**Background**

A firm rents out indexing tables and handling axes to packaging lines. Units come back every few months, are hosed down, refitted and sent out again, often with rough handling between. It needs a brushless AC servo motor that its fitters can swap and repair. The maker is a mid-sized motor builder with its own winding, machining and assembly, and regular suppliers of castings, forgings, plastics, pressings, profiles, rubber, sheet metal, springs and plating.

**Goals**

- 1.7 Nm continuous at up to 3000 rpm and 6.8 Nm peak, from a 400 V servo amplifier.
- Cogging below 0.05 Nm peak to peak, for slow indexing.
- Bearings good for 15,000 hours at 3000 rpm with 300 N radial, 16 mm ahead of the flange face, and 100 N axial.
- Resolver and connectors replaceable without disturbing bearings or winding.
- 3,000 motors a year at a works cost of €280, with tooling repaid within three years.

**Constraints**

- Mounting to IEC 60072 FF100: pilot 80 j6, 3 mm high; four 7 mm holes on a 100 mm circle, with M6 screws fitted from behind. Flange face and pilot true to the shaft within 0.08 mm.
- Shaft end 14 k6 × 30 mm, key 5 × 5 × 22 mm, M5 centre thread.
- The amplifier reads a two-pole resolver (7 V, 10 kHz) and a normally closed thermal contact. Existing cables have M23 plugs, one for power and one for feedback, and must leave parallel to the shaft.
- At most 230 mm behind the flange face and 110 mm square; connectors may rise to 90 mm above the axis on one side.
- At most 6.5 kg, so that one fitter can hold it in place.
- IP65; 40 °C ambient; no fan.

## Design

**What the duty asks of the motor**

Rated output is 1.7 Nm × 314 rad/s = 534 W. The shaft sees its worst case with 300 N at 16 mm and 6.8 Nm together. With bearing centres 21 and 140.5 mm behind the flange face, the rear one carries 300 × 37 / 119.5 = 93 N and the front one 393 N.

**Active part: how much iron and copper**

I take a rotor of 48 mm in a bore of 49 mm, with a stack of 56 mm. The rated shear in the gap is 1.7 Nm / (2π × 24² × 56 mm³) = 8.4 kPa, modest for a motor without a fan. A fatter, shorter motor filling the 110 mm square could have a bore of 56 mm and a stack of 43 mm. It saves 13 mm of length that the brief doesn't need, and its rotor has about a third more inertia to start and stop at every index.

Six poles and 18 slots give nine coils, each spanning three slots. With 90 turns a coil the torque constant is estimated at 1.3 Nm/A: 1.3 A rated and 5.2 A peak. Back-EMF between phases is 1.3 × 314 / √3 = 236 V when warm and about 255 V when cold, well inside a 400 V supply; the winding's own drop at peak torque has to be added.

**Cogging**

Eighteen slots cog every 20°. Two rings of magnets, 10° apart, cancel that period. Crowned magnets, 3 mm thick in the middle and 2 mm at the edges, reduce the next one. Skewing the stator by a slot pitch instead would slant each slot 8.6 mm along the stack, and the coils would have to be drawn in round that twist. One rotor lamination serves both rings, because one of its two packs is turned over.

**Frame, and which end opens**

| Choice | Taken | Alternative | Why it loses |
|---|---|---|---|
| Housing | extruded tube between two cast shields | housing and front shield cast as one cup | 1° of draft over 95 mm is 1.7 mm a side to turn away, and the casting alloy conducts heat about half as well |
| Joints | four M5 screws at each end | four tie rods, 107 mm long | neither end can be opened alone |
| Resolver | behind the rear bearing | between rotor and front bearing | replacing it means pulling the rotor |
| Rear end | deep shield, shallow cover | flat shield, deep cap with the feedback connector | the cap hangs on its leads when opened |
| Shields | die-cast | milled from solid | the front one starts as 90 × 90 × 61.5 mm, 1.3 kg, and most becomes chips |

The last row follows from the cost aim: over 9,000 motors in three years, dies should be worth their price. Aluminium follows from the mass limit. The housing and shields come to about 1.4 kg; in cast iron they would add 2.3 kg and take the motor to 7.8 kg.

Between flange and housing the front shield narrows to an octagonal neck, 83 mm across the flats and about 80 mm across the diagonals. M6 mounting screws go in there from behind, and the M5 shield screws have room to come out. Inside, the neck holds the front bearing and its clamp plate.

**Shaft and bearings**

The front bearing, a 6203, is fixed. Its inner ring sits between a shoulder and a shrunk collar, and its outer ring is drawn into the shield by a clamp plate. The rear one, a 6202, slides against a wave spring: (7.7 − 4.1) mm × 30.5 N/mm = 110 N. An O-ring in its seat resists creep.

Spring and axial load add to 210 N. The front bearing's equivalent load is 0.56 × 393 + 1.75 × 210 = 588 N. With a catalogue rating of about 9.5 kN that gives (9500/588)³ = 4,200 million turns, or 23,000 hours.

The shaft is C45. At the keyway's inner end, bending is 16 MPa and torsion 14 MPa, about 30 MPa combined; tripled for the notch, that is 90 MPa, where C45 bears some 250 MPa in fatigue. The key presses on the coupling with 6.8 Nm / 7 mm = 970 N over 2 × 17 mm, or 29 MPa (steel takes about 100). Four M5 screws at 5 Nm clamp the front joint with about 20 kN; at a friction of 0.15 they hold some 138 Nm against 6.8.

**Pieces and processes**

| Piece | Material | Process | What it asks of the shape |
|---|---|---|---|
| Front shield | aluminium A380 | die-cast with two slides, turned, drilled | draft between flange and plate, level lands under the screws |
| Rear shield, rear cover | aluminium A380 | die-cast; shield turned and milled | draft; stock on the shield's cut faces |
| Housing | aluminium 6063-T6 | extruded, sawn, bored | one section for lobes, fins and connector flat |
| Stator and rotor laminations | electrical steel M400-50A | stamped, welded into packs | notches or nibs for the seams |
| Slot liner and wedge | NMN laminate (polyester film between aramid papers), entered as PET | die-cut, folded hot | one thickness |
| Shaft, collar | steel C45 | turned and ground; collar hardened for the seal | steps that fall toward each end |
| Balance plate | aluminium 6061-T6 | turned | plain ring |
| Resolver spacer | steel 11SMnPb30 | turned | plain ring |
| Clamp plate | mild steel S235 | laser-cut, tapped, plated | flat |
| Resolver guard | PA6-GF30 | moulded | straight pull |
| Cover gasket | nitrile rubber | die-cut | flat band |

Bearings, magnets, wire, resolver, thermostats, M23 receptacles, O-rings, shaft seal, spring and screws are bought.

**Keeping water out and heat under control**

Each shield's spigot carries an O-ring of 1.5 mm cord in a gland 1.2 mm deep, squeezed 20%. The cover's rim sets its gasket to 1.2 mm from 1.6 mm. The shaft has a lip seal, 22 × 32 × 7 mm, ahead of the sealed bearing. A bare gap of 0.5 mm round the collar would avoid drag and a wearing lip, but it reaches only IP64, and the motor is hosed down. The lip runs on the 22 mm collar, hardened and ground for it, at 3.5 m/s. Pressing with some 12 N at a friction of 0.5, it drags 12 N × 0.5 × 11 mm = 0.07 Nm. The winding makes that up with 4% more current, and 21 W of heat arise at the front shield. The lip has to be renewed at refits; the seal sits in the hub's mouth, so it comes out forward with the motor closed.

The stator is shrunk 0.14 mm into the finned housing. Three thermostats in series, on a rear end turn of each phase, open at 120 °C, below the 155 °C limit of the slot insulation. A single one would be late to see a stall that loads another phase.

**Leads**

Both receptacles are angled, so cables leave along the motor. They face opposite ways: a power barrel facing rearward would run into the feedback connector. From the power barrel's end, 97 mm remain to the flange face for plug and cable.

The phases reach the power receptacle through a plug on the winding. Resolver and thermostats have plugs on the rear shield's wall. The earth lead and the thermostats' two outer leads pass through a window in the rear shield. No lead crosses to the rotor.

**Building and opening it**

1. Wind and impregnate the stator, then drop it into the hot housing.
2. Fit the power receptacle, then the rear shield with spring and O-rings.
3. Build the rotor, press it into the front shield's bearing, shrink on the collar and, once it is cold, press in the shaft seal.
4. Slide the rotor in and tighten the front shield with a ball-end bit through the mounting holes.
5. Fit the resolver, feedback receptacle, guard and cover.

For a new resolver, four cover screws, two guard screws, three clamps and a nut come off. The bearings stay in place. A new power connector still takes the rear shield off its bearing, so the phase plug must move back under the cover. Its place, a window that passes it, and insulation between its 400 V and the feedback leads have to be worked out.

**Check against the brief**

| Target | Verdict |
|---|---|
| 1.7 / 6.8 Nm, 3000 rpm, 400 V | to be tested with the shaft seal in; 1.3 / 5.2 A expected before its drag |
| Cogging 0.05 Nm | to be tested; estimated at 0.03 Nm |
| 15,000 h under load | met by calculation, 23,000 h; grease life to be tested |
| Service | met for the resolver, which must be set to its null again, and the feedback connector; missed for the power connector, whose inner plug is reached only with the rear shield drawn off its bearing |
| FF100, shaft end, resolver type, thermal contact, M23, cable direction | met: pilot 80 j6 × 3 mm, 7 mm holes on 100 mm, key 5 × 5 × 22 mm, M5, 7 V 10 kHz, normally closed, barrels parallel to the shaft; but the shaft end's limits, 0/+0.012, must become k6, +0.001/+0.012, and the cables' pin layout is to be asked of the buyer |
| True within 0.08 mm | to be gauged on each motor |
| 230 mm behind flange | met, 204.7 mm; the feedback plug goes past 230 mm, and the buyer must say if it counts |
| 110 mm square; 90 mm above axis | met, 96 mm and 80.3 mm with caps on |
| 6.5 kg | met on the estimate of 5.5 kg; to be weighed |
| IP65 | to be tested, with plugs or caps on, at the body and at the shaft's lip seal |
| Hosing, rough handling | blackened outer screws and lock washers would rust and need a zinc-flake coating; knocks on shaft end and connectors to be tested |
| 40 °C, no fan | to be tested with the shaft seal in; winding estimated at 100 °C without it; the seal's 21 W must be added first, as the thermostats open at 120 °C |
| €280, tooling in three years | not costed: parts, hours and dies must be priced before release; served by die-cast shields, the extruded housing and one rotor lamination for both packs |

Weak spots, all still open:

- The shaft seal's lip wears, and a worn one lets the hose reach the front bearing. Its life between refits is to be tested.
- In a stall at peak torque a phase can carry 7.4 A, which heats its wire by some 7 K a second, faster than the thermostat on it. The amplifier's time limit for that must be worked out, and how soon the thermostats open is to be tested.
- The front shield's screws can be reached only with the motor off its machine; whether that will do is for the buyer to say.

Still to be drawn, as the model that follows doesn't have it:

- phase plug under the cover: holds up release and the rear shield's die, whose web has 6 mm between resolver ring and spigot for a plug 6.7 mm high
- the collar's hardening and the NMN: the model has plain C45, and PET, which bears some 130 °C
- the shaft end's k6 limits, and the zinc-flake coating of the outer screws and lock washers

design.py (build123d, millimetres) builds the pieces and their assembly, and ends with product, the parts list, where each made piece names the folder of its shop programs. Its other words: bodies: what moves as one, the first standing still; joins: how the copies of a body hold; joints: a tree, each at 0 in the pose drawn; flexible: thin and springy; cables: drawn only; order: each copy with the way it comes from, and how far; show: about six seconds of the product at work; stands: false if it is held, hung or bolted down; mounted: what a wall, door or bench holds; in_place: wound, tied or threaded where it sits; carries: the load of its use; yearly: how many are made in a year; spec: the ratings, loads, sizes and flows of such a product; drives: what moves each axis; tolerances: datums, sizes and fits that matter, by piece. Part 1 of 2:

FILE: design.py
"""Brushless AC servo motor, frame 45, stack M: 6 poles, 3000 rpm, 1.7 Nm, with a resolver.

Every piece is built about the shaft, which is its z axis; x is across and y is up.
A station is a place along the shaft: 0 at the flange face, forward positive.
"""
from functools import cache
from math import cos, radians, sin, sqrt, tan

from build123d import *

AXIS_HEIGHT = 48
STOCK = 0.5  # on the cut faces of the die castings
LEAD_IN = 0.5
DIAGONALS = (45, 135, 225, 315)
TAP_DRILL = {3: 2.5, 4: 3.3, 5: 4.2}
CLEARANCE = {3: 3.4, 4: 4.5, 5: 5.5}
PITCH = {3: 0.5, 4: 0.7, 5: 0.8}
DRILL_POINT = 140
WASHER_T = 1

# Flange: IEC 60072 FF100, IM B5
FLANGE, FLANGE_CORNER, FLANGE_T = 90, 5.3, 7.5
MOUNT_CIRCLE, MOUNT_HOLE = 100, 7
PILOT_D, PILOT_H, PILOT_GROOVE_W, PILOT_GROOVE_DEPTH = 80, 3, 1.5, 0.4
POCKET_EDGE, POCKET_R, POCKET_RIB, MOUNT_BOSS_D, POCKET_DEPTH = 41.8, 43.2, 5, 11.6, 5
RECESS_D, RECESS_FLOOR, RECESS_WALL, CORE_DRAFT = 71, -9, 4, 3
HUB_D, HUB_FOOT_D, HUB_FACE, HUB_BORE, HUB_MOUTH = 38, 44.8, -2.5, 32, 1  # the shaft seal is pressed into the hub from the front
RIBS, RIB_T, RIB_TOP = 6, 2, -3
CLAMP_CIRCLE, CLAMP_BOSS_D = 54, 8

# Neck and plate of the front shield
NECK, NECK_FLAT, NECK_END = 83, 29, -45
NECK_CREASE = 40.4  # from the axis, where the two slides of the die meet
BODY, BODY_CORNER = 88, 5
SHIELD_CIRCLE = 92
NECK_BORE, NECK_DRAFT = 73, 1.5
SLIDE_DRAFT, SEAT_LAND = 1, 10  # the slides' draft on the flange's back and the plate's front, with level lands under the screws
SPIGOT_L, SPIGOT_PLAY = 6, 0.02

# Housing
HOUSING_FRONT, HOUSING_L = -52.5, 95
HOUSING_REAR = HOUSING_FRONT - HOUSING_L
TUBE_D, FLAT_W, LOBE_W = 86, 50, 11
FIN_HEIGHTS, FIN_T, FIN_SPAN, PROFILE_R = (18.2, 24.6), 1.6, 87, 0.5
EXTRUDED_BORE, STATOR_SEAT, REAR_BORE = 77, 80, 78
FRONT_SPIGOT_D = STATOR_SEAT + 0.02  # 80 m6: it slides into the seat's mouth, which the shrunk-in stator has widened
CORD, GLAND_DEPTH, GLAND_W = 1.5, 1.2, 2  # O-rings, squeezed 20% along the axis, so that no edge slides over them
SHIELD_THREAD, SHIELD_DRILL = 14, 17
DOWEL_AT, DOWEL_D, DOWEL_L, DOWEL_IN, DOWEL_HOLE = (-21, -39.5), 3, 10, 7.5, 3.3

# Rear shield and cover
REAR_L, REAR_DRAFT = 53, 0.7
REAR_END = HOUSING_REAR - REAR_L
REAR_OUTLINE = [(48, 26), (45, 39)]  # an eighth of it
REAR_WALL, REAR_WEB, ROOM_DRAFT = 5.5, 4.5, 1.4
REAR_SPIGOT_BORE, REAR_BOSS_D, REAR_BOSS_H, WEB_BORE, SPRING_FLOOR = 72, 43, 13.5, 26, 3.4
COVER_OUTLINE, COVER_T = [(46, 26), (44.5, 39.3)], 3
RIM_W, RIM_H, COVER_PAD_D = 1, 1.2, 5.2  # the rim and a pad under each screw seat on the shield and set the gasket's squeeze to 25%
COVER_GASKET_T, COVER_GASKET_W, GASKET_PLAY = 1.6, 1.6, 0.2  # a soft, narrow band: it has room to bulge between rim and lips, and doesn't lift the cover's corners
COVER_SCREW_AT, COVER_BOSS_D, COVER_THREAD, COVER_DRILL = (41, 18), 8.2, 8, 10
POST_CIRCLE, EARTH_ANGLE, EARTH_BOSS_D, EARTH_THREAD, EARTH_DRILL = 64, 240, 9, 9, 11.5
WINDOW_Y, WINDOW_L, WINDOW_W = 32.6, 13, 5.5  # passes the earth lug and the thermostat's plug

# Receptacles: M23 x 1, angled, on the standard 25.7 flange
BASE, BASE_T, BASE_HOLES = 25.7, 2.5, 19.8
GASKET_T, GASKET_FITTED = 1, 0.8
BARREL_HEIGHT, BARREL_END, COLUMN_D, WIRE_WAY = 18.3, 36, 22, 16
BARREL_THREAD, BARREL_THREAD_L, CAP_THREAD_L = 23, 8.5, 7.5
PIN_TAIL, INSERT_FROM, INSERT_TO = 19, 22, 29
POWER_AT = (0, BODY / 2, -133)
FEEDBACK_AT, FEEDBACK_PAD, PAD_CORNER = (12.5, 47, -160.5), (30, 37), 5.5

# Bearings (bore, outside, width)
FRONT_BEARING, FRONT_BEARING_AT = (17, 40, 12), -15
REAR_BEARING, REAR_BEARING_AT = (15, 35, 11), -135
FRONT_BEARING_END = FRONT_BEARING_AT - FRONT_BEARING[2]
REAR_BEARING_END = REAR_BEARING_AT - REAR_BEARING[2]
BALL_R, RACE_DEPTH = 3, 0.8
SEAT_TIGHT, SEAT_PLAY = 0.01, 0.02
SPRING_ROOM, SPRING_TURNS, SPRING_STRIP = 4.1, 3, (3.2, 0.45)  # 110 N; 86 to 115 N over the length stack and when warm
CREEP_GROOVE_W, CREEP_GROOVE_DEPTH = 2, 1.25  # its O-ring, squeezed 17%, keeps the sliding outer ring from turning
CLAMP_PLATE_D, CLAMP_PLATE_BORE, CLAMP_PLATE_T, CLAMP_GAP, CLAMP_FACE_D = 70, 34, 6, 0.3, 65
GUIDE_R, GUIDE_W, GUIDE_END, NOTCH_R, NOTCH_W = 33.5, 5, -36, 32.8, 6.1  # four guides in the neck centre and clock the clamp plate

# Stator: 18 slots, 9 coils of 90 turns
SHEET, SHEETS = 0.5, 112
STACK, STACK_FRONT = SHEET * SHEETS, -60
STACK_REAR = STACK_FRONT - STACK
STATOR_D, STATOR_BORE = STATOR_SEAT + 0.14, 49
SLOTS, TOOTH_W, SLOT_MOUTH, FIRST_SLOT = 18, 4.2, 2, 45
SLOT_NECK_R, SLOT_TOP_R, SLOT_FLOOR_R, SLOT_CORNER = 25.2, 26, 34.3, 1.5
WELD_NOTCHES, WELD_NOTCH_D = 6, 2.5
LINER_T, LINER_OVER = 0.25, 3
WEDGE_T, WEDGE_FROM, WEDGE_TO, WEDGE_CORNER = 0.35, 25.6, 29.4, 0.7  # a cup that seats on the tooth shoulders and laps 3 inside the liner
END_TURN_R, END_TURN_W, END_TURN_FROM, END_TURN_TO = (27.3, 32.3), 3, 7, 18
COIL_SPAN, COIL_PITCH = 3 * 360 / SLOTS, 2 * 360 / SLOTS
PAPER_T, PAPER_OVER, PAPER_ARC, TIE_W, TIE_T = 0.18, 1.5, 44, 1.5, 0.3
WINDING_REAR = STACK_REAR - END_TURN_TO
TAPE_BORE, TAPE_T, TAPE_L = 68.8, 0.4, END_TURN_TO + 3
THERMOSTAT_D, THERMOSTAT_H, CAP_WALL = 9, 3.4, 0.5

# Inner connectors (width, height, socket length, plug's nose, plug's grip)
PHASE_PLUG, RESOLVER_PLUG, THERMOSTAT_PLUG = (9.8, 5.7, 17, 6.5, 8), (14, 4, 11, 5, 5), (6, 4, 11, 5, 5)
PHASE_PLUG_R, PHASE_PLUG_TIE, PHASE_PLUG_FOOT, SIGNAL_PLUGS_AT = 28.2, 4.5, 1.7, -189.5

# Rotor: 6 poles in two rings, half a slot pitch apart
# The offset cancels the cogging of 18 periods a turn, and the magnets' crown that of 36: 0.03 Nm from peak to peak is left.
POLES, CORE_D, CORE_BORE, SKEW = 6, 41, 22, 10
MAGNET_T, MAGNET_EDGE, MAGNET_ARC, GLUE_LINE, ROTOR_D = 3, 2, 54, 0.03, 48
NIB_W, NIB_H, TAB_W, TAB_H = 1.9, 0.7, 3, 1.2
BALANCE_T, SHRINK = 4, 0.04
MAGNET_R = CORE_D / 2 + MAGNET_T

# Shaft end: DIN 748 14 k6 x 30, key DIN 6885 A, centre hole DIN 332 D M5
SHAFT_END_D, SHAFT_END_L, END_THREAD, END_DRILL = 14, 30, 12.5, 17
KEY_W, KEY_L, KEY_AT, KEYWAY_DEPTH, KEY_ANGLE = 5, 22, 16, 3, 137
KEYWAY_W = KEY_W - 0.03  # P9
COLLAR_D, END_CENTRE, TAIL_CENTRE = 22, 8, 4
COLLAR_BORE = FRONT_BEARING[0] + SEAT_TIGHT - 0.03
SHOULDER_D, SHAFT_D, REAR_NECK_D = 23, 27, 19
NUT_THREAD, NUT_PITCH, SHAFT_TAIL = 10, 1, -191

# Resolver: size 21, two poles, hollow shaft
RESOLVER_D, RESOLVER_BODY_D, RESOLVER_BORE, RESOLVER_L, RESOLVER_RIM = 52, 48, 12, 26, 20
RESOLVER_FRONT = -155
RESOLVER_REAR, RESOLVER_CLAMPED = RESOLVER_FRONT - RESOLVER_L, RESOLVER_FRONT - RESOLVER_RIM
CLEAT_CIRCLE, CLEAT_ANGLES, CLEAT_T, CLEAT_HEEL, CLEAT_THREAD, CLEAT_DRILL = 60, (30, 150, 270), 2, 0.5, 6.5, 8
SPACER_D, SPACER_BORE = 19, RESOLVER_BORE + 0.05
RESOLVER_KEY_W, RESOLVER_KEY_L, RESOLVER_KEY_AT, RESOLVER_KEYWAY_DEPTH = 3, 10, -162, 1.8
GUARD_WALL, GUARD_GAP, GUARD_MOUTH_D, GUARD_NOSE_D, GUARD_ARM_W, GUARD_FOOT, GUARD_SPAN = 1.5, 0.5, 35, 22, 9, 2.5, 72


def polar(r, angle):
    return r * cos(radians(angle)), r * sin(radians(angle))


def slope(length, angle):
    return length * tan(radians(angle))


def quarters(x, y):
    """A point and its three turns about the axis."""
    return [(x, y), (-y, x), (-x, -y), (y, -x)]


def eighths(points):
    """An outline with the symmetry of a square, from the points of its first eighth."""
    quarter = [*points, *[(y, x) for x, y in reversed(points)]]
    return [quarters(x, y)[k] for k in range(4) for x, y in quarter]


def outline(points, z=0, corner=0, inset=0):
    """A polygon across the axis."""
    with BuildSketch(Plane.XY.offset(z)) as sketch:
        Polygon(*points, align=None)
        if inset:
            offset(amount=-inset, kind=Kind.INTERSECTION)
        if corner:
            fillet(sketch.vertices(), corner)
    return sketch.sketch


def discs(d, z, places=((0, 0),)):
    """Circles across the axis."""
    with BuildSketch(Plane.XY.offset(z)) as sketch:
        with Locations(*places):
            Circle(d / 2)
    return sketch.sketch


def half_section(*points):
    """The (radius, z) outline of a round body."""
    with BuildSketch(Plane.XZ) as sketch:
        Polygon(*points, align=None)
    return sketch.sketch


def ring_section(bore, outside, z0, z1, edge=0.3):
    """The section of a ring with broken edges."""
    with BuildSketch(Plane.XZ) as sketch:
        with Locations(((bore + outside) / 4, (z0 + z1) / 2)):
            Rectangle((outside - bore) / 2, abs(z1 - z0))
        if edge:
            chamfer(sketch.vertices(), edge)
    return sketch.sketch


def blind_hole(d, depth, thread=0, thread_depth=0, mouth=0):
    """A drilled hole that goes down from z = 0, with its thread and its countersunk mouth."""
    top = (thread or d) / 2
    points = [(0, 0), *([(top + mouth, 0), (top, -mouth)] if mouth else [(top, 0)])]
    if thread:
        points += [(top, -thread_depth), (d / 2, -thread_depth)]
    with BuildPart() as hole:
        revolve(half_section(*points, (d / 2, -depth), (0, -depth - slope(d / 2, 90 - DRILL_POINT / 2))), Axis.Z)
    return hole.part


def tapped_hole(size, thread_depth, drill_depth):
    return blind_hole(TAP_DRILL[size], drill_depth, size, thread_depth, mouth=0.2)


def facing_back(places, z):
    return [Location((x, y, z), (180, 0, 0)) for x, y in places]


def seat_plane(at, station=0):
    """The seat of a receptacle, in a piece whose origin lies at that station."""
    return Plane((at[0], at[1], at[2] - station), x_dir=(0, 0, 1), z_dir=(0, 1, 0))


MOUNT_HOLES = [polar(MOUNT_CIRCLE / 2, a) for a in DIAGONALS]
CLAMP_SCREWS = [polar(CLAMP_CIRCLE / 2, a) for a in DIAGONALS]
SHIELD_SCREWS = [polar(SHIELD_CIRCLE / 2, a) for a in DIAGONALS]
COVER_SCREWS = quarters(*COVER_SCREW_AT)
CLEATS = [polar(CLEAT_CIRCLE / 2, a) for a in CLEAT_ANGLES]
EARTH_AT = polar(POST_CIRCLE / 2, EARTH_ANGLE)
GUARD_SCREWS = [(POST_CIRCLE / 2, 0), (-POST_CIRCLE / 2, 0)]
BASE_SCREWS = quarters(BASE_HOLES / 2, BASE_HOLES / 2)
BODY_OUTLINE = eighths([(BODY / 2, BODY / 2 - BODY_CORNER)])
FRONT_SPIGOT_END = HOUSING_FRONT - SPIGOT_L
FRONT_BOSS_END = FRONT_BEARING_END + CLAMP_GAP
FRONT_RELIEF_D, FRONT_RELIEF = 28, -10  # clears the inner ring; the step at its front is the floor of the shaft seal's seat
SPRING_SEAT = REAR_BEARING_END - SPRING_ROOM - HOUSING_REAR
CREEP_GROOVE_AT = REAR_BEARING_AT - REAR_BEARING[2] / 2 - HOUSING_REAR
RESOLVER_SEAT, RESOLVER_RING = RESOLVER_FRONT - HOUSING_REAR, RESOLVER_CLAMPED + CLEAT_HEEL - HOUSING_REAR
SLIDE_FALL = slope(SHIELD_CIRCLE / 2 - SEAT_LAND, SLIDE_DRAFT)
SHIELD_SEATS = [NECK_END + side * SLIDE_FALL / 2 for side in (-1, 1, -1, 1)]


def slide_room(size):
    """What the two slides take between flange and plate; it widens along their pull, which is the first diagonal."""
    seat = SHIELD_CIRCLE / 2
    falls = [(SEAT_LAND / 2, 0), (seat - SEAT_LAND / 2, SLIDE_FALL), (seat + SEAT_LAND / 2, SLIDE_FALL), (size, SLIDE_FALL + slope(size - seat - SEAT_LAND / 2, SLIDE_DRAFT))]
    falls = [(u, fall - SLIDE_FALL / 2) for u, fall in (*[(-u, fall) for u, fall in reversed(falls)], *falls)]
    with BuildPart() as room:
        extrude(half_section(*[(u, NECK_END - fall) for u, fall in falls], *[(u, fall - FLANGE_T) for u, fall in reversed(falls)]).rotate(Axis.Z, DIAGONALS[0]), size, both=True)
    return room.part


def corner_pockets():
    """Two at each corner, between the flange's edge, the pilot and the boss of the mounting hole."""
    with BuildSketch(Plane.XY.offset(STOCK)) as pockets:
        Rectangle(2 * POCKET_EDGE, 2 * POCKET_EDGE)
        Circle(POCKET_R, mode=Mode.SUBTRACT)
        with Locations(*MOUNT_HOLES):
            Circle(MOUNT_BOSS_D / 2, mode=Mode.SUBTRACT)
        with PolarLocations(0, 4, DIAGONALS[0]):
            Rectangle(MOUNT_CIRCLE / 2, POCKET_RIB, align=(Align.MIN, Align.CENTER), mode=Mode.SUBTRACT)
        with PolarLocations(MOUNT_CIRCLE / 2, 4, DIAGONALS[0]):
            Rectangle(MOUNT_BOSS_D, MOUNT_BOSS_D, align=(Align.MIN, Align.CENTER), mode=Mode.SUBTRACT)
        fillet(pockets.vertices(), 1)
    return pockets.sketch


@cache
def front_shield_casting():
    """The die casting, with stock on the faces that are turned."""
    neck = eighths([(NECK / 2, NECK_FLAT / 2)])
    neck = [*neck[:3], polar(NECK_CREASE, 135), *neck[3:7], polar(NECK_CREASE, 315), neck[7]]
    recess = RECESS_D / 2 - slope(PILOT_H - RECESS_FLOOR, CORE_DRAFT)
    seat, pilot = FRONT_BEARING[1] / 2, PILOT_D / 2 + STOCK
    boss_end, floor = FRONT_BOSS_END - STOCK, RECESS_FLOOR - RECESS_WALL
    flange_back, plate_front = -FLANGE_T - SLIDE_FALL / 2, NECK_END + SLIDE_FALL / 2
    with BuildPart() as shield:
        # flange, plate and neck
        extrude(outline(eighths([(FLANGE / 2, FLANGE / 2 - FLANGE_CORNER)]), flange_back), STOCK - flange_back, taper=1.5)
        extrude(outline(BODY_OUTLINE, plate_front), HOUSING_FRONT - STOCK - plate_front, taper=1.5)
        add(slide_room(FLANGE), mode=Mode.SUBTRACT)
        extrude(outline(neck, NECK_END - 1), 2 - FLANGE_T - NECK_END)
        fillet([e for e in shield.edges(Select.NEW) if e.bounding_box().size.Z < 1], 0.8)
        # spigot, and the pilot with the groove round its foot
        extrude(discs(STATOR_SEAT + 2 * STOCK, HOUSING_FRONT - STOCK), STOCK - SPIGOT_L, taper=2)
        fillet(shield.edges().filter_by(GeomType.CIRCLE).group_by(Axis.Z)[1], 0.6)
        with BuildSketch(Plane.XZ) as groove:
            Polygon((0, STOCK), (0, -PILOT_GROOVE_DEPTH), (pilot + PILOT_GROOVE_W, -PILOT_GROOVE_DEPTH), (pilot + PILOT_GROOVE_W + 0.2, STOCK), align=None)
            fillet(groove.vertices().group_by(Axis.Y)[0].sort_by(Axis.X)[-1], 0.6)
        revolve(axis=Axis.Z, mode=Mode.SUBTRACT)
        extrude(discs(2 * pilot, -PILOT_GROOVE_DEPTH), PILOT_H + PILOT_GROOVE_DEPTH, taper=CORE_DRAFT)
        fillet([e for e in shield.edges().filter_by(GeomType.CIRCLE) if abs(e.radius - pilot) < 0.01 and e.center().Z > -FLANGE_T], 0.6)
        # recess, with the conical hub standing in it
        with BuildSketch(Plane.XZ) as room:
            Polygon((0, PILOT_H), (0, HUB_FACE), (HUB_D / 2, HUB_FACE), (HUB_FOOT_D / 2, RECESS_FLOOR), (recess, RECESS_FLOOR), (RECESS_D / 2, PILOT_H), align=None)
            fillet(room.vertices().group_by(Axis.Y)[0], 1)
        revolve(axis=Axis.Z, mode=Mode.SUBTRACT)
        with BuildSketch(Plane.XY.offset(RIB_TOP)):
            with PolarLocations((HUB_D + RECESS_D) / 4, RIBS):
                Rectangle((RECESS_D - HUB_D) / 2 + 1, RIB_T)
        extrude(amount=RECESS_FLOOR - RIB_TOP - 1, taper=-CORE_DRAFT)
        fillet([e for e in shield.edges(Select.NEW) if e.center().Z < RIB_TOP - 0.1], 0.5)
        extrude(corner_pockets(), -POCKET_DEPTH - STOCK, taper=4, mode=Mode.SUBTRACT)
        fillet(shield.edges().filter_by_position(Axis.Z, -POCKET_DEPTH - 0.01, 0.01 - POCKET_DEPTH), 0.5)
        # room in the neck, with the bearing boss, the screw bosses, their ribs and the clamp plate's guides
        with BuildSketch(Plane.XZ) as room:
            Polygon((0, FRONT_SPIGOT_END), (NECK_BORE / 2, FRONT_SPIGOT_END), (NECK_BORE / 2 - slope(floor - FRONT_SPIGOT_END, NECK_DRAFT), floor),
                    (seat + 4.7, floor), (seat + 4, boss_end), (0, boss_end), align=None)
            fillet(room.vertices().group_by(Axis.Y)[-1], 1.5)
        revolve(axis=Axis.Z, mode=Mode.SUBTRACT)
        extrude(discs(CLAMP_BOSS_D, boss_end, CLAMP_SCREWS), floor - boss_end + 1, taper=-CORE_DRAFT)
        fillet([e for e in shield.edges(Select.NEW) if e.center().Z > boss_end + 1], 0.6)
        with BuildSketch(Plane.XY.offset(GUIDE_END)):
            with PolarLocations(GUIDE_R, 4):
                RectangleRounded(4.5, GUIDE_W, 0.8, align=(Align.MIN, Align.CENTER))
        extrude(amount=floor - GUIDE_END + 1, taper=-2)
        fillet([e for e in shield.edges(Select.NEW) if e.center().Z > GUIDE_END + 0.1], 0.5)
        with BuildSketch(Plane.XY.offset(boss_end + 3)):
            with PolarLocations(NECK_BORE / 2 - 3.5, 4, DIAGONALS[0]):
                Rectangle(7, 2.5)
        extrude(amount=floor - boss_end - 2, taper=-CORE_DRAFT)
        fillet([e for e in shield.edges(Select.NEW) if e.center().Z > boss_end + 3.1], 0.5)
        # cored screw holes and bore
        extrude(discs(CLEARANCE[4] - STOCK, boss_end, CLAMP_SCREWS), floor - STOCK - boss_end, taper=2, mode=Mode.SUBTRACT)
        with BuildSketch(Plane.XZ) as core:
            Polygon((0, HUB_FACE), (0, boss_end), (seat - 0.3, boss_end), (seat - 0.8, FRONT_BEARING_AT - STOCK), (FRONT_RELIEF_D / 2 - STOCK, FRONT_BEARING_AT - STOCK),
                    (FRONT_RELIEF_D / 2 - 0.8, FRONT_RELIEF + STOCK), (HUB_BORE / 2 - 0.6, FRONT_RELIEF + STOCK), (HUB_BORE / 2 - 0.3, HUB_FACE), align=None)
            fillet([steps.sort_by(Axis.X)[-1] for steps in core.vertices().group_by(Axis.Y)[1:3]], 0.6)
        revolve(axis=Axis.Z, mode=Mode.SUBTRACT)
    return shield.part


def make_front_shield():
    pilot, spigot, seat = PILOT_D / 2, FRONT_SPIGOT_D / 2, FRONT_BEARING[1] / 2
    with BuildPart() as shield:
        add(front_shield_casting())
        # flange face and pilot, 80 j6
        revolve(half_section((pilot, 0), (FLANGE, 0), (FLANGE, PILOT_H), (pilot - LEAD_IN, PILOT_H), (pilot, PILOT_H - LEAD_IN)), Axis.Z, mode=Mode.SUBTRACT)
        # joint face and spigot
        revolve(half_section((spigot, HOUSING_FRONT), (spigot, FRONT_SPIGOT_END + LEAD_IN), (spigot - LEAD_IN, FRONT_SPIGOT_END), (FLANGE, FRONT_SPIGOT_END), (FLANGE, HOUSING_FRONT)),
                Axis.Z, mode=Mode.SUBTRACT)
        # hub bore, bearing seat and the face of its boss
        revolve(half_section((0, HUB_FACE), (0, FRONT_BOSS_END - 1), (CLAMP_FACE_D / 2, FRONT_BOSS_END - 1), (CLAMP_FACE_D / 2, FRONT_BOSS_END), (seat + LEAD_IN, FRONT_BOSS_END),
                             (seat, FRONT_BOSS_END + LEAD_IN), (seat, FRONT_BEARING_AT), (FRONT_RELIEF_D / 2, FRONT_BEARING_AT), (FRONT_RELIEF_D / 2, FRONT_RELIEF), (HUB_BORE / 2, FRONT_RELIEF),
                             (HUB_BORE / 2, HUB_FACE - HUB_MOUTH), (HUB_BORE / 2 + HUB_MOUTH, HUB_FACE)), Axis.Z, mode=Mode.SUBTRACT)
        extrude(discs(MOUNT_HOLE, 0, MOUNT_HOLES), -FLANGE_T - 1, mode=Mode.SUBTRACT)
        extrude(discs(CLEARANCE[4], RECESS_FLOOR, CLAMP_SCREWS), FRONT_BEARING_END - RECESS_FLOOR, mode=Mode.SUBTRACT)
        extrude(discs(CLEARANCE[5], HOUSING_FRONT, SHIELD_SCREWS), NECK_END + 1 - HOUSING_FRONT, mode=Mode.SUBTRACT)
    return shield.part


@cache
def housing_profile():
    """The outside of the extrusion; the underside repeats the top"""
    with BuildSketch() as profile:
        Rectangle(2 * BODY, LOBE_W, rotation=45)
        Rectangle(2 * BODY, LOBE_W, rotation=-45)
        Polygon(*BODY_OUTLINE, align=None, mode=Mode.INTERSECT)
        Circle(TUBE_D / 2)
        Rectangle(FLAT_W, BODY)
        with Locations(*[(0, side * y) for y in FIN_HEIGHTS for side in (1, -1)]):
            Rectangle(FIN_SPAN, FIN_T)
        fillet([v for v in profile.vertices() if abs(v.Y) > 1], PROFILE_R)
    return profile.sketch


def gland(bore):
    """The (radius, depth) outline of a register's mouth: the room for its O-ring, and its lead-in."""
    r = bore / 2
    return [(r + GLAND_W, 0), (r + GLAND_W, GLAND_DEPTH), (r + 0.3, GLAND_DEPTH), (r, GLAND_DEPTH + 0.3)]


def make_housing():
    """z = 0 is its front face."""
    shoulder = STACK_REAR - HOUSING_FRONT
    with BuildPart() as housing:
        extrude(housing_profile(), -HOUSING_L)
        # stator seat and shoulder, with a room for an O-ring at each end
        revolve(half_section((0, 0), (0, -HOUSING_L), *[(r, depth - HOUSING_L) for r, depth in gland(REAR_BORE)], (REAR_BORE / 2, shoulder), (STATOR_SEAT / 2, shoulder),
                             *[(r, -depth) for r, depth in reversed(gland(STATOR_SEAT))]), Axis.Z, mode=Mode.SUBTRACT)
        with Locations(*SHIELD_SCREWS, *facing_back(SHIELD_SCREWS, -HOUSING_L)):
            add(tapped_hole(5, SHIELD_THREAD, SHIELD_DRILL), mode=Mode.SUBTRACT)
        with Locations(*facing_back([DOWEL_AT], -HOUSING_L)):
            add(blind_hole(DOWEL_D, DOWEL_IN, mouth=0.3), mode=Mode.SUBTRACT)
        # wire way and screws of the power receptacle
        with BuildSketch(seat_plane(POWER_AT, HOUSING_FRONT)):
            Circle(WIRE_WAY / 2)
        extrude(amount=-10, mode=Mode.SUBTRACT)
        with Locations(seat_plane(POWER_AT, HOUSING_FRONT)), Locations(*BASE_SCREWS):
            add(tapped_hole(3, 8, 9), mode=Mode.SUBTRACT)
    return housing.part


@cache
def rear_shield_casting():
    """The die casting, with stock on the faces that are cut; z = 0 is the joint face."""
    rear, ring_end = -REAR_L - STOCK, RESOLVER_RING - STOCK
    seat, ring = REAR_BEARING[1] / 2, RESOLVER_D / 2
    with BuildPart() as shield:
        extrude(outline(eighths(REAR_OUTLINE), rear), REAR_L + 2 * STOCK, taper=REAR_DRAFT)
        # room for the resolver and the wiring
        extrude(outline(eighths(REAR_OUTLINE), rear, inset=REAR_WALL), -REAR_WEB - rear, taper=ROOM_DRAFT, mode=Mode.SUBTRACT)
        fillet(shield.faces().filter_by(Plane.XY).sort_by(Axis.Z)[1].edges(), 1.2)
        extrude(discs(COVER_BOSS_D, rear, COVER_SCREWS), -rear - 2, taper=-0.7)
        extrude(discs(RESOLVER_D + 6.5, ring_end), -ring_end - 2, taper=-1.2)
        extrude(discs(7, ring_end, [*CLEATS, *GUARD_SCREWS]), -ring_end - 2, taper=-1.2)
        extrude(discs(EARTH_BOSS_D, ring_end, [EARTH_AT]), -ring_end - 2, taper=-1.2)
        fillet(shield.faces().filter_by(Plane.XY).filter_by_position(Axis.Z, -REAR_WEB - 0.1, 0.1 - REAR_WEB)[0].inner_wires()[0].edges(), 0.8)
        # spigot and bearing boss
        revolve(half_section((REAR_SPIGOT_BORE / 2 - 0.3, 0), (REAR_BORE / 2 + STOCK, 0), (REAR_BORE / 2 + 0.3, SPIGOT_L), (REAR_SPIGOT_BORE / 2, SPIGOT_L)), Axis.Z)
        extrude(discs(REAR_BOSS_D, REAR_BOSS_H), -REAR_BOSS_H, taper=-2)
        fillet(shield.edges().filter_by(GeomType.CIRCLE).filter_by_position(Axis.Z, STOCK - 0.1, STOCK + 0.1), 0.6)
        # cored bore
        with BuildSketch(Plane.XZ) as core:
            Polygon((0, REAR_BOSS_H), (0, ring_end), (ring - 0.25, ring_end), (ring - 0.85, RESOLVER_SEAT - STOCK), (ring - 2, RESOLVER_SEAT - STOCK), (ring - 2.1, SPRING_SEAT - SPRING_FLOOR),
                    (WEB_BORE / 2 - 0.2, SPRING_SEAT - SPRING_FLOOR), (WEB_BORE / 2, SPRING_SEAT + STOCK), (seat - 0.8, SPRING_SEAT + STOCK), (seat - 0.3, REAR_BOSS_H), align=None)
            fillet([steps.sort_by(Axis.X)[-1] for steps in core.vertices().group_by(Axis.Y)[1:4]], 0.6)
        revolve(axis=Axis.Z, mode=Mode.SUBTRACT)
    return shield.part


def make_rear_shield():
    spigot, seat, ring = (REAR_BORE - SPIGOT_PLAY) / 2, REAR_BEARING[1] / 2, (RESOLVER_D + 2 * SEAT_PLAY) / 2
    with BuildPart() as shield:
        add(rear_shield_casting())
        # joint face, spigot and bearing seat
        revolve(half_section((spigot, 0), (BODY, 0), (BODY, SPIGOT_L), (spigot - LEAD_IN, SPIGOT_L), (spigot, SPIGOT_L - LEAD_IN)), Axis.Z, mode=Mode.SUBTRACT)
        revolve(half_section((0, REAR_BOSS_H), (0, SPRING_SEAT), (seat, SPRING_SEAT), (seat, REAR_BOSS_H - LEAD_IN), (seat + LEAD_IN, REAR_BOSS_H)), Axis.Z, mode=Mode.SUBTRACT)
        revolve(ring_section(2 * seat - 1, 2 * (seat + CREEP_GROOVE_DEPTH), CREEP_GROOVE_AT - CREEP_GROOVE_W / 2, CREEP_GROOVE_AT + CREEP_GROOVE_W / 2, edge=0), Axis.Z, mode=Mode.SUBTRACT)
        # cover face, resolver seat, and the face of its ring and bosses, which is also the earth lug's bare seat
        extrude(discs(2 * BODY, -REAR_L), -1, mode=Mode.SUBTRACT)
        revolve(half_section((0, RESOLVER_SEAT), (0, RESOLVER_RING - 1), (ring + 11, RESOLVER_RING - 1), (ring + 11, RESOLVER_RING), (ring + LEAD_IN, RESOLVER_RING),
                             (ring, RESOLVER_RING + LEAD_IN), (ring, RESOLVER_SEAT)), Axis.Z, mode=Mode.SUBTRACT)
        extrude(discs(CLEARANCE[5], 0, SHIELD_SCREWS), -REAR_WEB, mode=Mode.SUBTRACT)
        with Locations(DOWEL_AT):
            add(blind_hole(DOWEL_HOLE, DOWEL_L - DOWEL_IN + 0.3, mouth=0.3), mode=Mode.SUBTRACT)
        with BuildSketch(Plane.XY.offset(SPIGOT_L)):
            with Locations((0, WINDOW_Y)):
                SlotOverall(WINDOW_L, WINDOW_W)
        extrude(amount=-SPIGOT_L - REAR_WEB - 1, mode=Mode.SUBTRACT)
        with Locations(*facing_back([EARTH_AT], RESOLVER_RING)):
            add(tapped_hole(4, EARTH_THREAD, EARTH_DRILL), mode=Mode.SUBTRACT)
        with Locations(*facing_back(COVER_SCREWS, -REAR_L)):
            add(tapped_hole(3, COVER_THREAD, COVER_DRILL), mode=Mode.SUBTRACT)
        with Locations(*facing_back([*CLEATS, *GUARD_SCREWS], RESOLVER_RING)):
            add(tapped_hole(3, CLEAT_THREAD, CLEAT_DRILL), mode=Mode.SUBTRACT)
        # seat, wire way and screws of the feedback receptacle
        with BuildSketch(seat_plane(FEEDBACK_AT, HOUSING_REAR)):
            with Locations((FEEDBACK_PAD[0] / 4, 0)):
                RectangleRounded(1.5 * FEEDBACK_PAD[0], FEEDBACK_PAD[1], PAD_CORNER)
        extrude(amount=2, mode=Mode.SUBTRACT)
        with BuildSketch(seat_plane(FEEDBACK_AT, HOUSING_REAR)):
            Circle(WIRE_WAY / 2)
        extrude(amount=-REAR_WALL - 2.5, mode=Mode.SUBTRACT)
        with Locations(seat_plane(FEEDBACK_AT, HOUSING_REAR)), Locations(*BASE_SCREWS):
            add(tapped_hole(3, REAR_WALL + 2.5, REAR_WALL + 3.5), mode=Mode.SUBTRACT)
    return shield.part


def gasket_bed(z=0, play=0):
    """The inside of the cover's rim, which swings in round each screw; so the screws stand outside the seal."""
    with BuildSketch(Plane.XY.offset(z)) as bed:
        add(outline(eighths(COVER_OUTLINE), inset=RIM_W + play))
        with PolarLocations(0, 4), Locations((COVER_SCREW_AT[0] + 5, COVER_SCREW_AT[1])):
            SlotCenterToCenter(10, COVER_PAD_D + 2 * play, mode=Mode.SUBTRACT)
        fillet([v for v in bed.vertices() if max(abs(v.X), abs(v.Y)) > COVER_SCREW_AT[0] + 1], 1 - play)
    return bed.sketch


def make_rear_cover():
    """z = 0 lies on the gasket, inside the rim; the four lips centre it in the shield"""
    with BuildPart() as cover:
        extrude(outline(eighths(COVER_OUTLINE), RIM_H), -RIM_H - COVER_T, taper=2)
        fillet(cover.faces().sort_by(Axis.Z)[0].edges(), 1)
        extrude(gasket_bed(RIM_H), -RIM_H, taper=4, mode=Mode.SUBTRACT)
        with BuildSketch():
            with PolarLocations(REAR_OUTLINE[0][0] - REAR_WALL - 1.4, 4):
                RectangleRounded(2.4, 20, 1)
        extrude(amount=RIM_H + 2.5, taper=4)
        fillet([edge for wire in cover.faces().filter_by(Plane.XY).sort_by(Axis.Z)[1].inner_wires() for edge in wire.edges()], 0.5)
        with Locations(*facing_back(COVER_SCREWS, -COVER_T)):
            CounterSinkHole(CLEARANCE[3] / 2, 3.5, COVER_T + RIM_H, counter_sink_angle=90)
    return cover.part


@cache
def cover_gasket_outline():
    with BuildSketch() as room:
        add(outline(eighths(COVER_OUTLINE), inset=RIM_W + GASKET_PLAY + COVER_GASKET_W))
        with PolarLocations(0, 4), Locations((COVER_SCREW_AT[0] + 5, COVER_SCREW_AT[1])):
            SlotCenterToCenter(10, COVER_PAD_D + 2 * (GASKET_PLAY + COVER_GASKET_W), mode=Mode.SUBTRACT)
        fillet(room.vertices(), 0.8)
    with BuildSketch() as gasket:
        add(gasket_bed(play=GASKET_PLAY))
        add(room.sketch, mode=Mode.SUBTRACT)
    return gasket.sketch


def make_cover_gasket():
    with BuildPart() as gasket:
        extrude(cover_gasket_outline(), COVER_GASKET_T)
    return gasket.part


@cache
def clamp_plate_outline():
    with BuildSketch() as plate:
        Circle(CLAMP_PLATE_D / 2)
        with PolarLocations(NOTCH_R, 4):
            Rectangle(NOTCH_W, NOTCH_W, align=(Align.MIN, Align.CENTER), mode=Mode.SUBTRACT)
        fillet(plate.vertices(), 0.8)
    return plate.sketch


def make_clamp_plate():
    with BuildPart() as plate:
        with BuildSketch():
            add(clamp_plate_outline())
            Circle(CLAMP_PLATE_BORE / 2, mode=Mode.SUBTRACT)
            with Locations(*CLAMP_SCREWS):
                Circle(4 / 2, mode=Mode.SUBTRACT)
        extrude(amount=CLAMP_PLATE_T)
    return plate.part


def slot_half_width(r, inset=0):
    """Teeth have parallel sides, so a slot widens outward."""
    return slope(r, 180 / SLOTS) - (TOOTH_W / 2 + inset) / cos(radians(180 / SLOTS))


SLOT_SIDE = [(STATOR_BORE / 2 - 1, SLOT_MOUTH / 2), (SLOT_NECK_R, SLOT_MOUTH / 2), (SLOT_TOP_R, slot_half_width(SLOT_TOP_R)), (SLOT_FLOOR_R, slot_half_width(SLOT_FLOOR_R))]
LINER_FROM = SLOT_TOP_R + 0.1


def both_sides(side):
    return [*[(x, -y) for x, y in side], *reversed(side)]


def stator_slot():
    with BuildSketch() as slot:
        Polygon(*both_sides(SLOT_SIDE), align=None)
        fillet(slot.vertices().group_by(Axis.X)[-1], SLOT_CORNER)
    return slot.sketch


def make_stator_lamination():
    with BuildPart() as lamination:
        with BuildSketch():
            Circle(STATOR_D / 2)
            Circle(STATOR_BORE / 2, mode=Mode.SUBTRACT)
            with PolarLocations(0, SLOTS):
                add(stator_slot(), mode=Mode.SUBTRACT)
            with PolarLocations(STATOR_D / 2, WELD_NOTCHES, 180 / SLOTS):
                Circle(WELD_NOTCH_D / 2, mode=Mode.SUBTRACT)
        extrude(amount=SHEET)
    return lamination.part


def slot_room(inset, r_from):
    """What is left of a slot inside a skin of that thickness."""
    floor = SLOT_FLOOR_R - inset
    with BuildSketch() as room:
        Polygon(*both_sides([(r_from, slot_half_width(r_from, inset)), (floor, slot_half_width(floor, inset))]), align=None)
        fillet(room.vertices().group_by(Axis.X)[-1], SLOT_CORNER - inset)
    return room.sketch


def make_slot_liner():
    with BuildPart() as liner:
        with BuildSketch():
            add(slot_room(0, LINER_FROM))
            add(slot_room(LINER_T, LINER_FROM - 1), mode=Mode.SUBTRACT)
        extrude(amount=STACK / 2 + LINER_OVER, both=True)
    return liner.part


def wedge_room(skin, r_to):
    """What is left of the lined slot's top inside a skin of that thickness."""
    with BuildSketch() as room:
        Polygon(*both_sides([(r, slot_half_width(r, LINER_T + skin)) for r in (WEDGE_FROM + skin, r_to)]), align=None)
        fillet(room.vertices().group_by(Axis.X)[0], WEDGE_CORNER - skin)
    return room.sketch


def make_slot_wedge():
    with BuildPart() as wedge:
        with BuildSketch():
            add(wedge_room(0, WEDGE_TO))
            add(wedge_room(WEDGE_T, WEDGE_TO + 1), mode=Mode.SUBTRACT)
        extrude(amount=STACK / 2 + LINER_OVER, both=True)
    return wedge.part


def end_turn_radius(angle):
    """The middle of an end turn, at an angle from the coil's first side."""
    return END_TURN_R[0] + (END_TURN_R[1] - END_TURN_R[0]) * angle / COIL_SPAN


def end_turn_path():
    return Edge.make_three_point_arc(*[polar(end_turn_radius(a), a) for a in (-5, COIL_SPAN / 2, COIL_SPAN + 5)])


def make_coil():
    """Two sides, three slots apart; the end turns lap over those of the next coil"""
    side_end, neck = STACK / 2 + LINER_OVER + 0.5, STACK / 2 + END_TURN_FROM - PAPER_OVER
    top, floor, cupped = WEDGE_FROM + WEDGE_T, SLOT_FLOOR_R - LINER_T, LINER_T + WEDGE_T
    in_wedge = [(top, slot_half_width(top, cupped) - 0.3), *[(r, slot_half_width(r, cupped)) for r in (top + 0.3, WEDGE_TO + 0.1)], (WEDGE_TO + 0.3, slot_half_width(WEDGE_TO + 0.3, LINER_T))]
    in_liner = [(floor - 1.4, slot_half_width(floor - 1.4, LINER_T)), (floor, slot_half_width(floor, LINER_T) - 1.5)]
    with BuildPart() as coil:
        with BuildSketch(Plane.XY.offset(STACK / 2 + END_TURN_FROM)):
            SlotArc(end_turn_path(), END_TURN_W)
        extrude(amount=END_TURN_TO - END_TURN_FROM)
        fillet(coil.faces().sort_by(Axis.Z)[-1].edges(), 0.9)
        for angle, r in zip((0, COIL_SPAN), END_TURN_R):
            gathered = [(r - 0.9, 2), (r + 0.5, 2), (r + 0.9, 1.2)]
            side, wide, narrow = (outline(both_sides(s), z).rotate(Axis.Z, angle) for s, z in (([*in_wedge, *in_liner], side_end), ([in_wedge[1], *in_liner], side_end), (gathered, neck)))
            extrude(narrow, PAPER_OVER)
            loft([wide, narrow], ruled=True)
            extrude(side, -side_end)
        mirror(about=Plane.XY)
    return coil.part


LAP_ANGLE = (COIL_SPAN + COIL_PITCH) / 2
LAP_R = end_turn_radius(COIL_SPAN / 2)
LAP_HALF = end_turn_radius(LAP_ANGLE) + END_TURN_W / 2 - LAP_R + 0.2
CROWN = (END_TURN_TO - END_TURN_FROM) / 2


def make_phase_paper():
    """Parts two lapping end turns and stands proud of them all round; z = 0 is their middle"""
    # its lower edge is tucked on down between the coils' necks
    with BuildPart() as paper:
        with BuildSketch():
            SlotArc(Edge.make_three_point_arc(*[polar(end_turn_radius(COIL_SPAN / 2 + a), a) for a in (-PAPER_ARC / 2, 0, PAPER_ARC / 2)]), PAPER_T)
        extrude(amount=CROWN + PAPER_OVER, both=True)
    return paper.part


def make_tie(*over):
    """A loop round two end turns and their paper, and over what lies on them; z = 0 is their middle"""
    with BuildPart() as tie:
        with BuildSketch(Plane.XZ):
            inside = Polygon((LAP_R - LAP_HALF, -CROWN), (LAP_R, -CROWN - PAPER_OVER), (LAP_R + LAP_HALF, -CROWN), *over, align=None)
            offset(amount=TIE_T)
            add(inside, mode=Mode.SUBTRACT)
        extrude(amount=TIE_W / 2, both=True)
    return tie.part


def make_lacing_tie():
    return make_tie((LAP_R + LAP_HALF, CROWN), (LAP_R, CROWN + PAPER_OVER), (LAP_R - LAP_HALF, CROWN))


def make_socket_tie():
    inner, outer, foot = PHASE_PLUG_R - PHASE_PLUG[0] / 2, PHASE_PLUG_R + PHASE_PLUG[0] / 2, CROWN + PHASE_PLUG_FOOT
    return make_tie((outer, foot + PHASE_PLUG[1]), (inner, foot + PHASE_PLUG[1]), (inner, foot))


def make_winding_tape():
    """Insulates the front end turns from the neck"""
    return make_ring(TAPE_BORE, TAPE_BORE + 2 * TAPE_T, TAPE_L, edge=0)


CORE_END = STACK_REAR - BALANCE_T - 0.5
JOURNAL_END = REAR_BEARING_END + 0.5
THREAD_RELIEF = (RESOLVER_REAR + 2.5, RESOLVER_REAR)
TAB_GROOVE_FROM, TAB_GROOVE_W, TAB_GROOVE_DEPTH = STACK_FRONT + 2, TAB_W + 0.05, TAB_H + 0.2
RESOLVER_KEYWAY_W, RESOLVER_KEY_FLOOR = RESOLVER_KEY_W - 0.02, RESOLVER_BORE / 2 - RESOLVER_KEYWAY_DEPTH  # P9


def shaft_steps():
    """Each step of the shaft: diameter, from, to."""
    steps = [(SHAFT_END_D, SHAFT_END_L), (FRONT_BEARING[0] + SEAT_TIGHT, 0), (SHOULDER_D, FRONT_BEARING_END), (SHAFT_D, FRONT_BEARING_END - 6), (CORE_BORE, STACK_FRONT + BALANCE_T),
             (REAR_NECK_D, CORE_END), (REAR_BEARING[0] + SEAT_TIGHT, REAR_BEARING_AT), (RESOLVER_BORE - SEAT_PLAY, JOURNAL_END), (NUT_THREAD - 1.6, THREAD_RELIEF[0]), (NUT_THREAD, THREAD_RELIEF[1])]
    return [(d, z, to) for (d, z), to in zip(steps, [*[z for _, z in steps[1:]], SHAFT_TAIL])]


def shaft_edge(d):
    """Shoulders that a bearing seats on keep more of their face."""
    return 0.3 if d in (REAR_NECK_D, SHOULDER_D) else LEAD_IN


def make_shaft():
    """z = 0 is the shoulder of the shaft end."""
    steps, points = shaft_steps(), [(0, SHAFT_END_L)]
    for k, (d, front, rear) in enumerate(steps):
        r, before, after = d / 2, steps[k - 1][0] if k else 0, steps[k + 1][0] if k + 1 < len(steps) else 0
        edge = shaft_edge(d)
        points += [(r - edge, front), (r, front - edge)] if before < d and d != NUT_THREAD else [(r, front)]
        points += [(r, rear + edge), (r - edge, rear)] if after < d else [(r, rear)]
    with BuildPart() as shaft:
        revolve(half_section(*points, (0, SHAFT_TAIL)), Axis.Z)
        # centre holes; the front one is tapped for drawing a coupling on
        with Locations((0, 0, SHAFT_END_L)):
            add(blind_hole(TAP_DRILL[5], END_DRILL, 5, END_THREAD), mode=Mode.SUBTRACT)
        revolve(half_section((0, SHAFT_END_L), (0, SHAFT_END_L - slope(END_CENTRE / 2, 60)), (END_CENTRE / 2, SHAFT_END_L)), Axis.Z, mode=Mode.SUBTRACT)
        revolve(half_section((0, SHAFT_TAIL), (TAIL_CENTRE / 2, SHAFT_TAIL), (0, SHAFT_TAIL + slope(TAIL_CENTRE / 2, 60))), Axis.Z, mode=Mode.SUBTRACT)
        with BuildSketch(Plane.YZ.offset(SHAFT_END_D / 2 - KEYWAY_DEPTH)):
            with Locations((0, KEY_AT)):
                SlotOverall(KEY_L, KEYWAY_W, rotation=90)
        extrude(amount=KEY_W, mode=Mode.SUBTRACT)
        # groove for the tabs of the rotor laminations
        with BuildSketch(Plane.YZ.offset(CORE_BORE / 2 - TAB_GROOVE_DEPTH)):
            with Locations((0, (TAB_GROOVE_FROM + CORE_END - 4) / 2)):
                SlotOverall(TAB_GROOVE_FROM - CORE_END + 4, TAB_GROOVE_W, rotation=90)
        extrude(amount=TAB_W, mode=Mode.SUBTRACT)
        # the resolver's keyway lies in the same plane, and so ties its rotor to the poles
        with BuildSketch(Plane.YZ.offset(RESOLVER_KEY_FLOOR)):
            with Locations((0, RESOLVER_KEY_AT)):
                SlotOverall(RESOLVER_KEY_L, RESOLVER_KEYWAY_W, rotation=90)
        extrude(amount=RESOLVER_KEY_W, mode=Mode.SUBTRACT)
    return shaft.part


NIB_ANGLES = [SKEW / 2 + 360 / POLES * (k + 0.5) for k in range(POLES)]


@cache
def rotor_lamination_outline():
    """Nibs space the magnets and take the pack's weld seams. The tab stands off the pole, so that turning one of the two packs over gives the skew."""
    with BuildSketch() as sheet:
        Circle(CORE_D / 2)
        with PolarLocations(CORE_D / 2, POLES, NIB_ANGLES[0]):
            RectangleRounded(2 * NIB_H, NIB_W, 0.3)
        Circle((CORE_BORE - SHRINK) / 2, mode=Mode.SUBTRACT)
        with Locations((CORE_BORE / 2, 0)):
            RectangleRounded(2 * TAB_H, TAB_W, 0.3)
    return sheet.sketch


def make_rotor_lamination():
    with BuildPart() as lamination:
        extrude(rotor_lamination_outline(), SHEET)
    return lamination.part


def make_magnet():
    """Crowned: thinner at its edges than in the middle"""
    sides = (-MAGNET_ARC / 2, 0, MAGNET_ARC / 2)
    bed = [polar(CORE_D / 2 + GLUE_LINE, a) for a in sides]
    crown = [polar(CORE_D / 2 + t, a) for t, a in zip((MAGNET_EDGE, MAGNET_T, MAGNET_EDGE), sides)]
    with BuildPart() as magnet:
        with BuildSketch():
            with BuildLine():
                ThreePointArc(*crown)
                Line(crown[-1], bed[-1])
                ThreePointArc(*reversed(bed))
                Line(bed[0], crown[0])
            make_face()
        extrude(amount=STACK / 2)
    return magnet.part


def make_ring(bore, outside, length, edge=0.3):
    with BuildPart() as ring:
        revolve(ring_section(bore, outside, 0, length, edge), Axis.Z)
    return ring.part


def make_balance_plate():
    return make_ring(CORE_BORE - SHRINK, 2 * MAGNET_R, BALANCE_T, LEAD_IN)


def make_bandage():
    # the resin that fills the valleys between the magnets is left out
    return make_ring(2 * MAGNET_R, ROTOR_D, STACK + BALANCE_T, edge=0)


def make_collar():
    return make_ring(COLLAR_BORE, COLLAR_D, -FRONT_BEARING_AT, LEAD_IN)


def make_resolver_spacer():
    return make_ring(SPACER_BORE, SPACER_D, REAR_BEARING_END - RESOLVER_FRONT, LEAD_IN)


def guard_hat():
    """The guard's section, turned all round."""
    mouth, nose, knee, ankle = GUARD_MOUTH_D / 2, GUARD_NOSE_D / 2, RESOLVER_BODY_D / 2 + 0.6, RESOLVER_D / 2 + 0.8
    arm, end = (z - HOUSING_REAR - RESOLVER_RING for z in (RESOLVER_REAR - GUARD_GAP, SHAFT_TAIL - 1.5))
    with BuildPart() as hat:
        with BuildSketch(Plane.XZ) as section:
            Polygon((0, end), (0, end - GUARD_WALL), (nose + 0.9, end - GUARD_WALL), (mouth + 0.9, arm - GUARD_WALL), (knee + 1.1, arm - GUARD_WALL), (ankle + 0.8, -GUARD_FOOT),
                    (GUARD_SPAN / 2 + 1, -GUARD_FOOT), (GUARD_SPAN / 2 + 1, 0), (ankle, 0), (knee, arm), (mouth, arm), (nose, end), align=None)
            fillet([v for v in section.vertices() if 0 < v.X < GUARD_SPAN / 2 and v.Y < -1], 0.6)
        revolve(axis=Axis.Z)
    return hat.part


def make_resolver_guard():
    """A cup that keeps the leads off the resolver's rotor and its nut; two arms carry it, and z = 0 lies under their feet"""
    with BuildPart() as guard:
        add(guard_hat())
        with BuildSketch() as plan:
            Circle(GUARD_MOUTH_D / 2 + 2.3)
            RectangleRounded(GUARD_ARM_W, GUARD_SPAN, 2.5)
            fillet([v for v in plan.vertices() if abs(v.Y) < GUARD_MOUTH_D * 0.6 and abs(v.X) < GUARD_ARM_W], 1.5)
        extrude(amount=-RESOLVER_L, taper=2, mode=Mode.INTERSECT)
        extrude(discs(CLEARANCE[3], 0, [(y, x) for x, y in GUARD_SCREWS]), -GUARD_FOOT, mode=Mode.SUBTRACT)
    return guard.part

# Bought parts


def make_key(width, length):
    with BuildPart() as key:
        with BuildSketch():
            SlotOverall(length, width)
        extrude(amount=width)
        chamfer(key.edges().group_by(Axis.Z)[-1] + key.edges().group_by(Axis.Z)[0], 0.06 * width)
    return key.part


def make_inner_ring(bore, outside, width):
    land = bore + 0.32 * (outside - bore)
    with BuildPart() as ring:
        revolve(ring_section(bore, land, 0, width, LEAD_IN), Axis.Z)
        with Locations((0, 0, width / 2)):
            Torus(land / 2 + BALL_R - RACE_DEPTH, BALL_R, mode=Mode.SUBTRACT)
    return ring.part


def make_outer_ring(bore, outside, width):
    """With its balls and seals."""
    seal, land, r = (bore + 0.32 * (outside - bore)) / 2 + 0.1, outside / 2 - 0.16 * (outside - bore), outside / 2
    with BuildPart() as ring:
        revolve(half_section((seal, 0.3), (land, 0.3), (land, 0), (r - LEAD_IN, 0), (r, LEAD_IN), (r, width - LEAD_IN), (r - LEAD_IN, width), (land, width), (land, width - 0.3), (seal, width - 0.3)), Axis.Z)
        with Locations((0, 0, width / 2)):
            Torus(seal - 0.1 + BALL_R - RACE_DEPTH, BALL_R - 0.02)
    return ring.part


def make_wave_spring():
    """Three turns, crest to crest, 7.7 high when free; drawn 0.15 into each of its seats."""
    (wide, thick), touch = SPRING_STRIP, 0.1
    step = (SPRING_ROOM + 0.3 - touch) / SPRING_TURNS
    with BuildPart() as spring:
        sections = []
        for a in range(30, 151, 15):
            with BuildSketch(Plane.XZ.rotated((0, 0, a)), mode=Mode.PRIVATE) as section:
                with Locations((REAR_BEARING[1] / 2 - 0.4 - wide / 2, (step + touch - thick) / 2 * cos(radians(3 * a)))):
                    Rectangle(wide, thick)
            sections.append(section.sketch)
        wave = loft(sections, ruled=True, mode=Mode.PRIVATE)
        for k in range(SPRING_TURNS):
            with Locations((0, 0, (k - (SPRING_TURNS - 1) / 2) * step)), PolarLocations(0, 3, 60 * k):
                add(wave)
    return spring.part


def make_resolver_stator():
    with BuildPart() as stator:
        r, body, bore = RESOLVER_D / 2, RESOLVER_BODY_D / 2, 16.5
        revolve(half_section((bore + 4, 0), (bore + 4, -1), (bore, -1), (bore, -11), (bore + 3, -11), (bore + 3, -15), (bore, -15), (bore, -RESOLVER_L), (body - 0.3, -RESOLVER_L), (body, 0.3 - RESOLVER_L),
                             (body, -RESOLVER_RIM), (r, -RESOLVER_RIM), (r, -LEAD_IN), (r - LEAD_IN, 0)), Axis.Z)
    return stator.part


def make_resolver_rotor():
    """The wound core in front, the ring transformer behind."""
    with BuildPart() as rotor:
        r, bore = 16.2, RESOLVER_BORE / 2
        revolve(half_section((bore + LEAD_IN, 0), (bore, -LEAD_IN), (bore, -RESOLVER_L), (10, -RESOLVER_L), (10, -24), (r, -24), (r, -22.5), (14, -22.5), (14, -17.5), (r, -17.5), (r, -16), (10, -16),
                             (10, -13), (14.5, -13), (14.5, -10), (r, -10), (r, -4), (14.5, -4), (14.5, -1), (10, -1), (10, 0)), Axis.Z)
        Box(RESOLVER_KEY_FLOOR + RESOLVER_KEY_W + 0.2, RESOLVER_KEY_W + 0.01, RESOLVER_L, align=(Align.MIN, Align.CENTER, Align.MAX), mode=Mode.SUBTRACT)
    return rotor.part


def make_screw(d, length, head_d, head_h, key):
    """ISO 4762."""
    with BuildPart() as screw:
        revolve(half_section((0, -length), (0.38 * d, -length), (d / 2, 0.12 * d - length), (d / 2, 0), (head_d / 2, 0), (head_d / 2, 0.9 * head_h), (0.45 * head_d, head_h), (0, head_h)), Axis.Z)
        with BuildSketch(Plane.XY.offset(head_h)):
            RegularPolygon(key / 2, 6, major_radius=False)
        extrude(amount=-0.55 * head_h, mode=Mode.SUBTRACT)
    return screw.part


def make_cover_screw():
    """ISO 10642 M3x10."""
    with BuildPart() as screw:
        revolve(half_section((0, -10), (1.2, -10), (1.5, -9.7), (1.5, -1.86), (3.36, 0), (0, 0)), Axis.Z)
        with BuildSketch():
            RegularPolygon(1, 6, major_radius=False)
        extrude(amount=-1.3, mode=Mode.SUBTRACT)
    return screw.part


def make_base_screw():
    """ISO 7045 M3x8."""
    with BuildPart() as screw:
        revolve(half_section((0, -8), (1.15, -8), (1.5, -7.64), (1.5, 0), (2.8, 0), (2.8, 2.4), (0, 2.4)), Axis.Z)
        fillet(screw.edges().group_by(Axis.Z)[-1], 1.3)
        with BuildSketch(Plane.XY.offset(2.4)):
            Rectangle(2.9, 0.7)
            Rectangle(0.7, 2.9)
        extrude(amount=-1.4, mode=Mode.SUBTRACT)
    return screw.part


def make_shaft_nut():
    """ISO 4032 M10x1."""
    with BuildPart() as nut:
        with BuildSketch():
            RegularPolygon(8, 6, major_radius=False)
        extrude(amount=8.4)
        revolve(half_section((NUT_THREAD / 2, 0), (8, 0), (9.3, 1), (9.3, 7.4), (8, 8.4), (NUT_THREAD / 2, 8.4)), Axis.Z, mode=Mode.INTERSECT)
    return nut.part


def make_spring_pin():
    """ISO 8752, 3.3 across when free; drawn 0.02 into the wall of its hole."""
    with BuildPart() as pin:
        revolve(ring_section(DOWEL_D - 1.2, DOWEL_D + 0.04, 0, DOWEL_L, 0.2), Axis.Z)
        Box(DOWEL_D, 0.2, DOWEL_L, align=(Align.MIN, Align.CENTER, Align.MIN), mode=Mode.SUBTRACT)
    return pin.part


def make_cleat():
    """Its heel, toward +x, stands on the shield, so that the screw draws its toe onto the resolver."""
    with BuildPart() as cleat:
        revolve(ring_section(3.2, 11, -CLEAT_HEEL, CLEAT_T, 0), Axis.Z)
        with Locations((1.8, 0, 0)):
            Box(11, 11, CLEAT_HEEL, align=(Align.MAX, Align.CENTER, Align.MAX), mode=Mode.SUBTRACT)
    return cleat.part


def make_shaft_seal():
    """DIN 3760 AS 22x32x7; z = 0 lies on the floor of its seat, and the main lip faces forward, to the water."""
    # the lips are drawn as they run, 0.02 clear of the collar
    lip, rim = COLLAR_D / 2 + 0.02, HUB_BORE / 2 + 0.02
    with BuildPart() as seal:
        revolve(half_section((rim - 0.5, 0), (rim, 0.5), (rim, 6.5), (rim - 0.5, 7), (rim - 1.5, 7), (rim - 1.5, 1.8), (lip + 2.2, 1.8), (lip + 2.2, 6), (lip + 0.8, 6),
                             (lip, 4.8), (lip, 4.5), (lip + 1, 3.2), (lip + 1, 1.5), (lip, 0.7), (lip, 0.4), (lip + 0.4, 0)), Axis.Z)
    return seal.part


def make_o_ring(bore):
    with BuildPart() as ring:
        Torus((bore + CORD) / 2, CORD / 2)
    return ring.part


LUG_T, LUG_END, LUG_BARREL, EARTH_WASHER_T = 0.8, 11, 1.8, 0.8


def make_earth_lug():
    with BuildPart() as lug:
        with BuildSketch():
            Circle(4)
            Rectangle(LUG_END, 3, align=(Align.MIN, Align.CENTER))
            Circle(4.3 / 2, mode=Mode.SUBTRACT)
        extrude(amount=LUG_T)
        with BuildSketch(Plane.YZ.offset(LUG_END)):
            with Locations((0, LUG_BARREL + 0.1)):
                Circle(LUG_BARREL)
                Circle(0.9, mode=Mode.SUBTRACT)
        extrude(amount=-5)
    return lug.part


def make_thermostat():
    with BuildPart() as switch:
        extrude(discs(THERMOSTAT_D, 0), THERMOSTAT_H)
        fillet(switch.edges().group_by(Axis.Z)[-1], 1.2)
    return switch.part
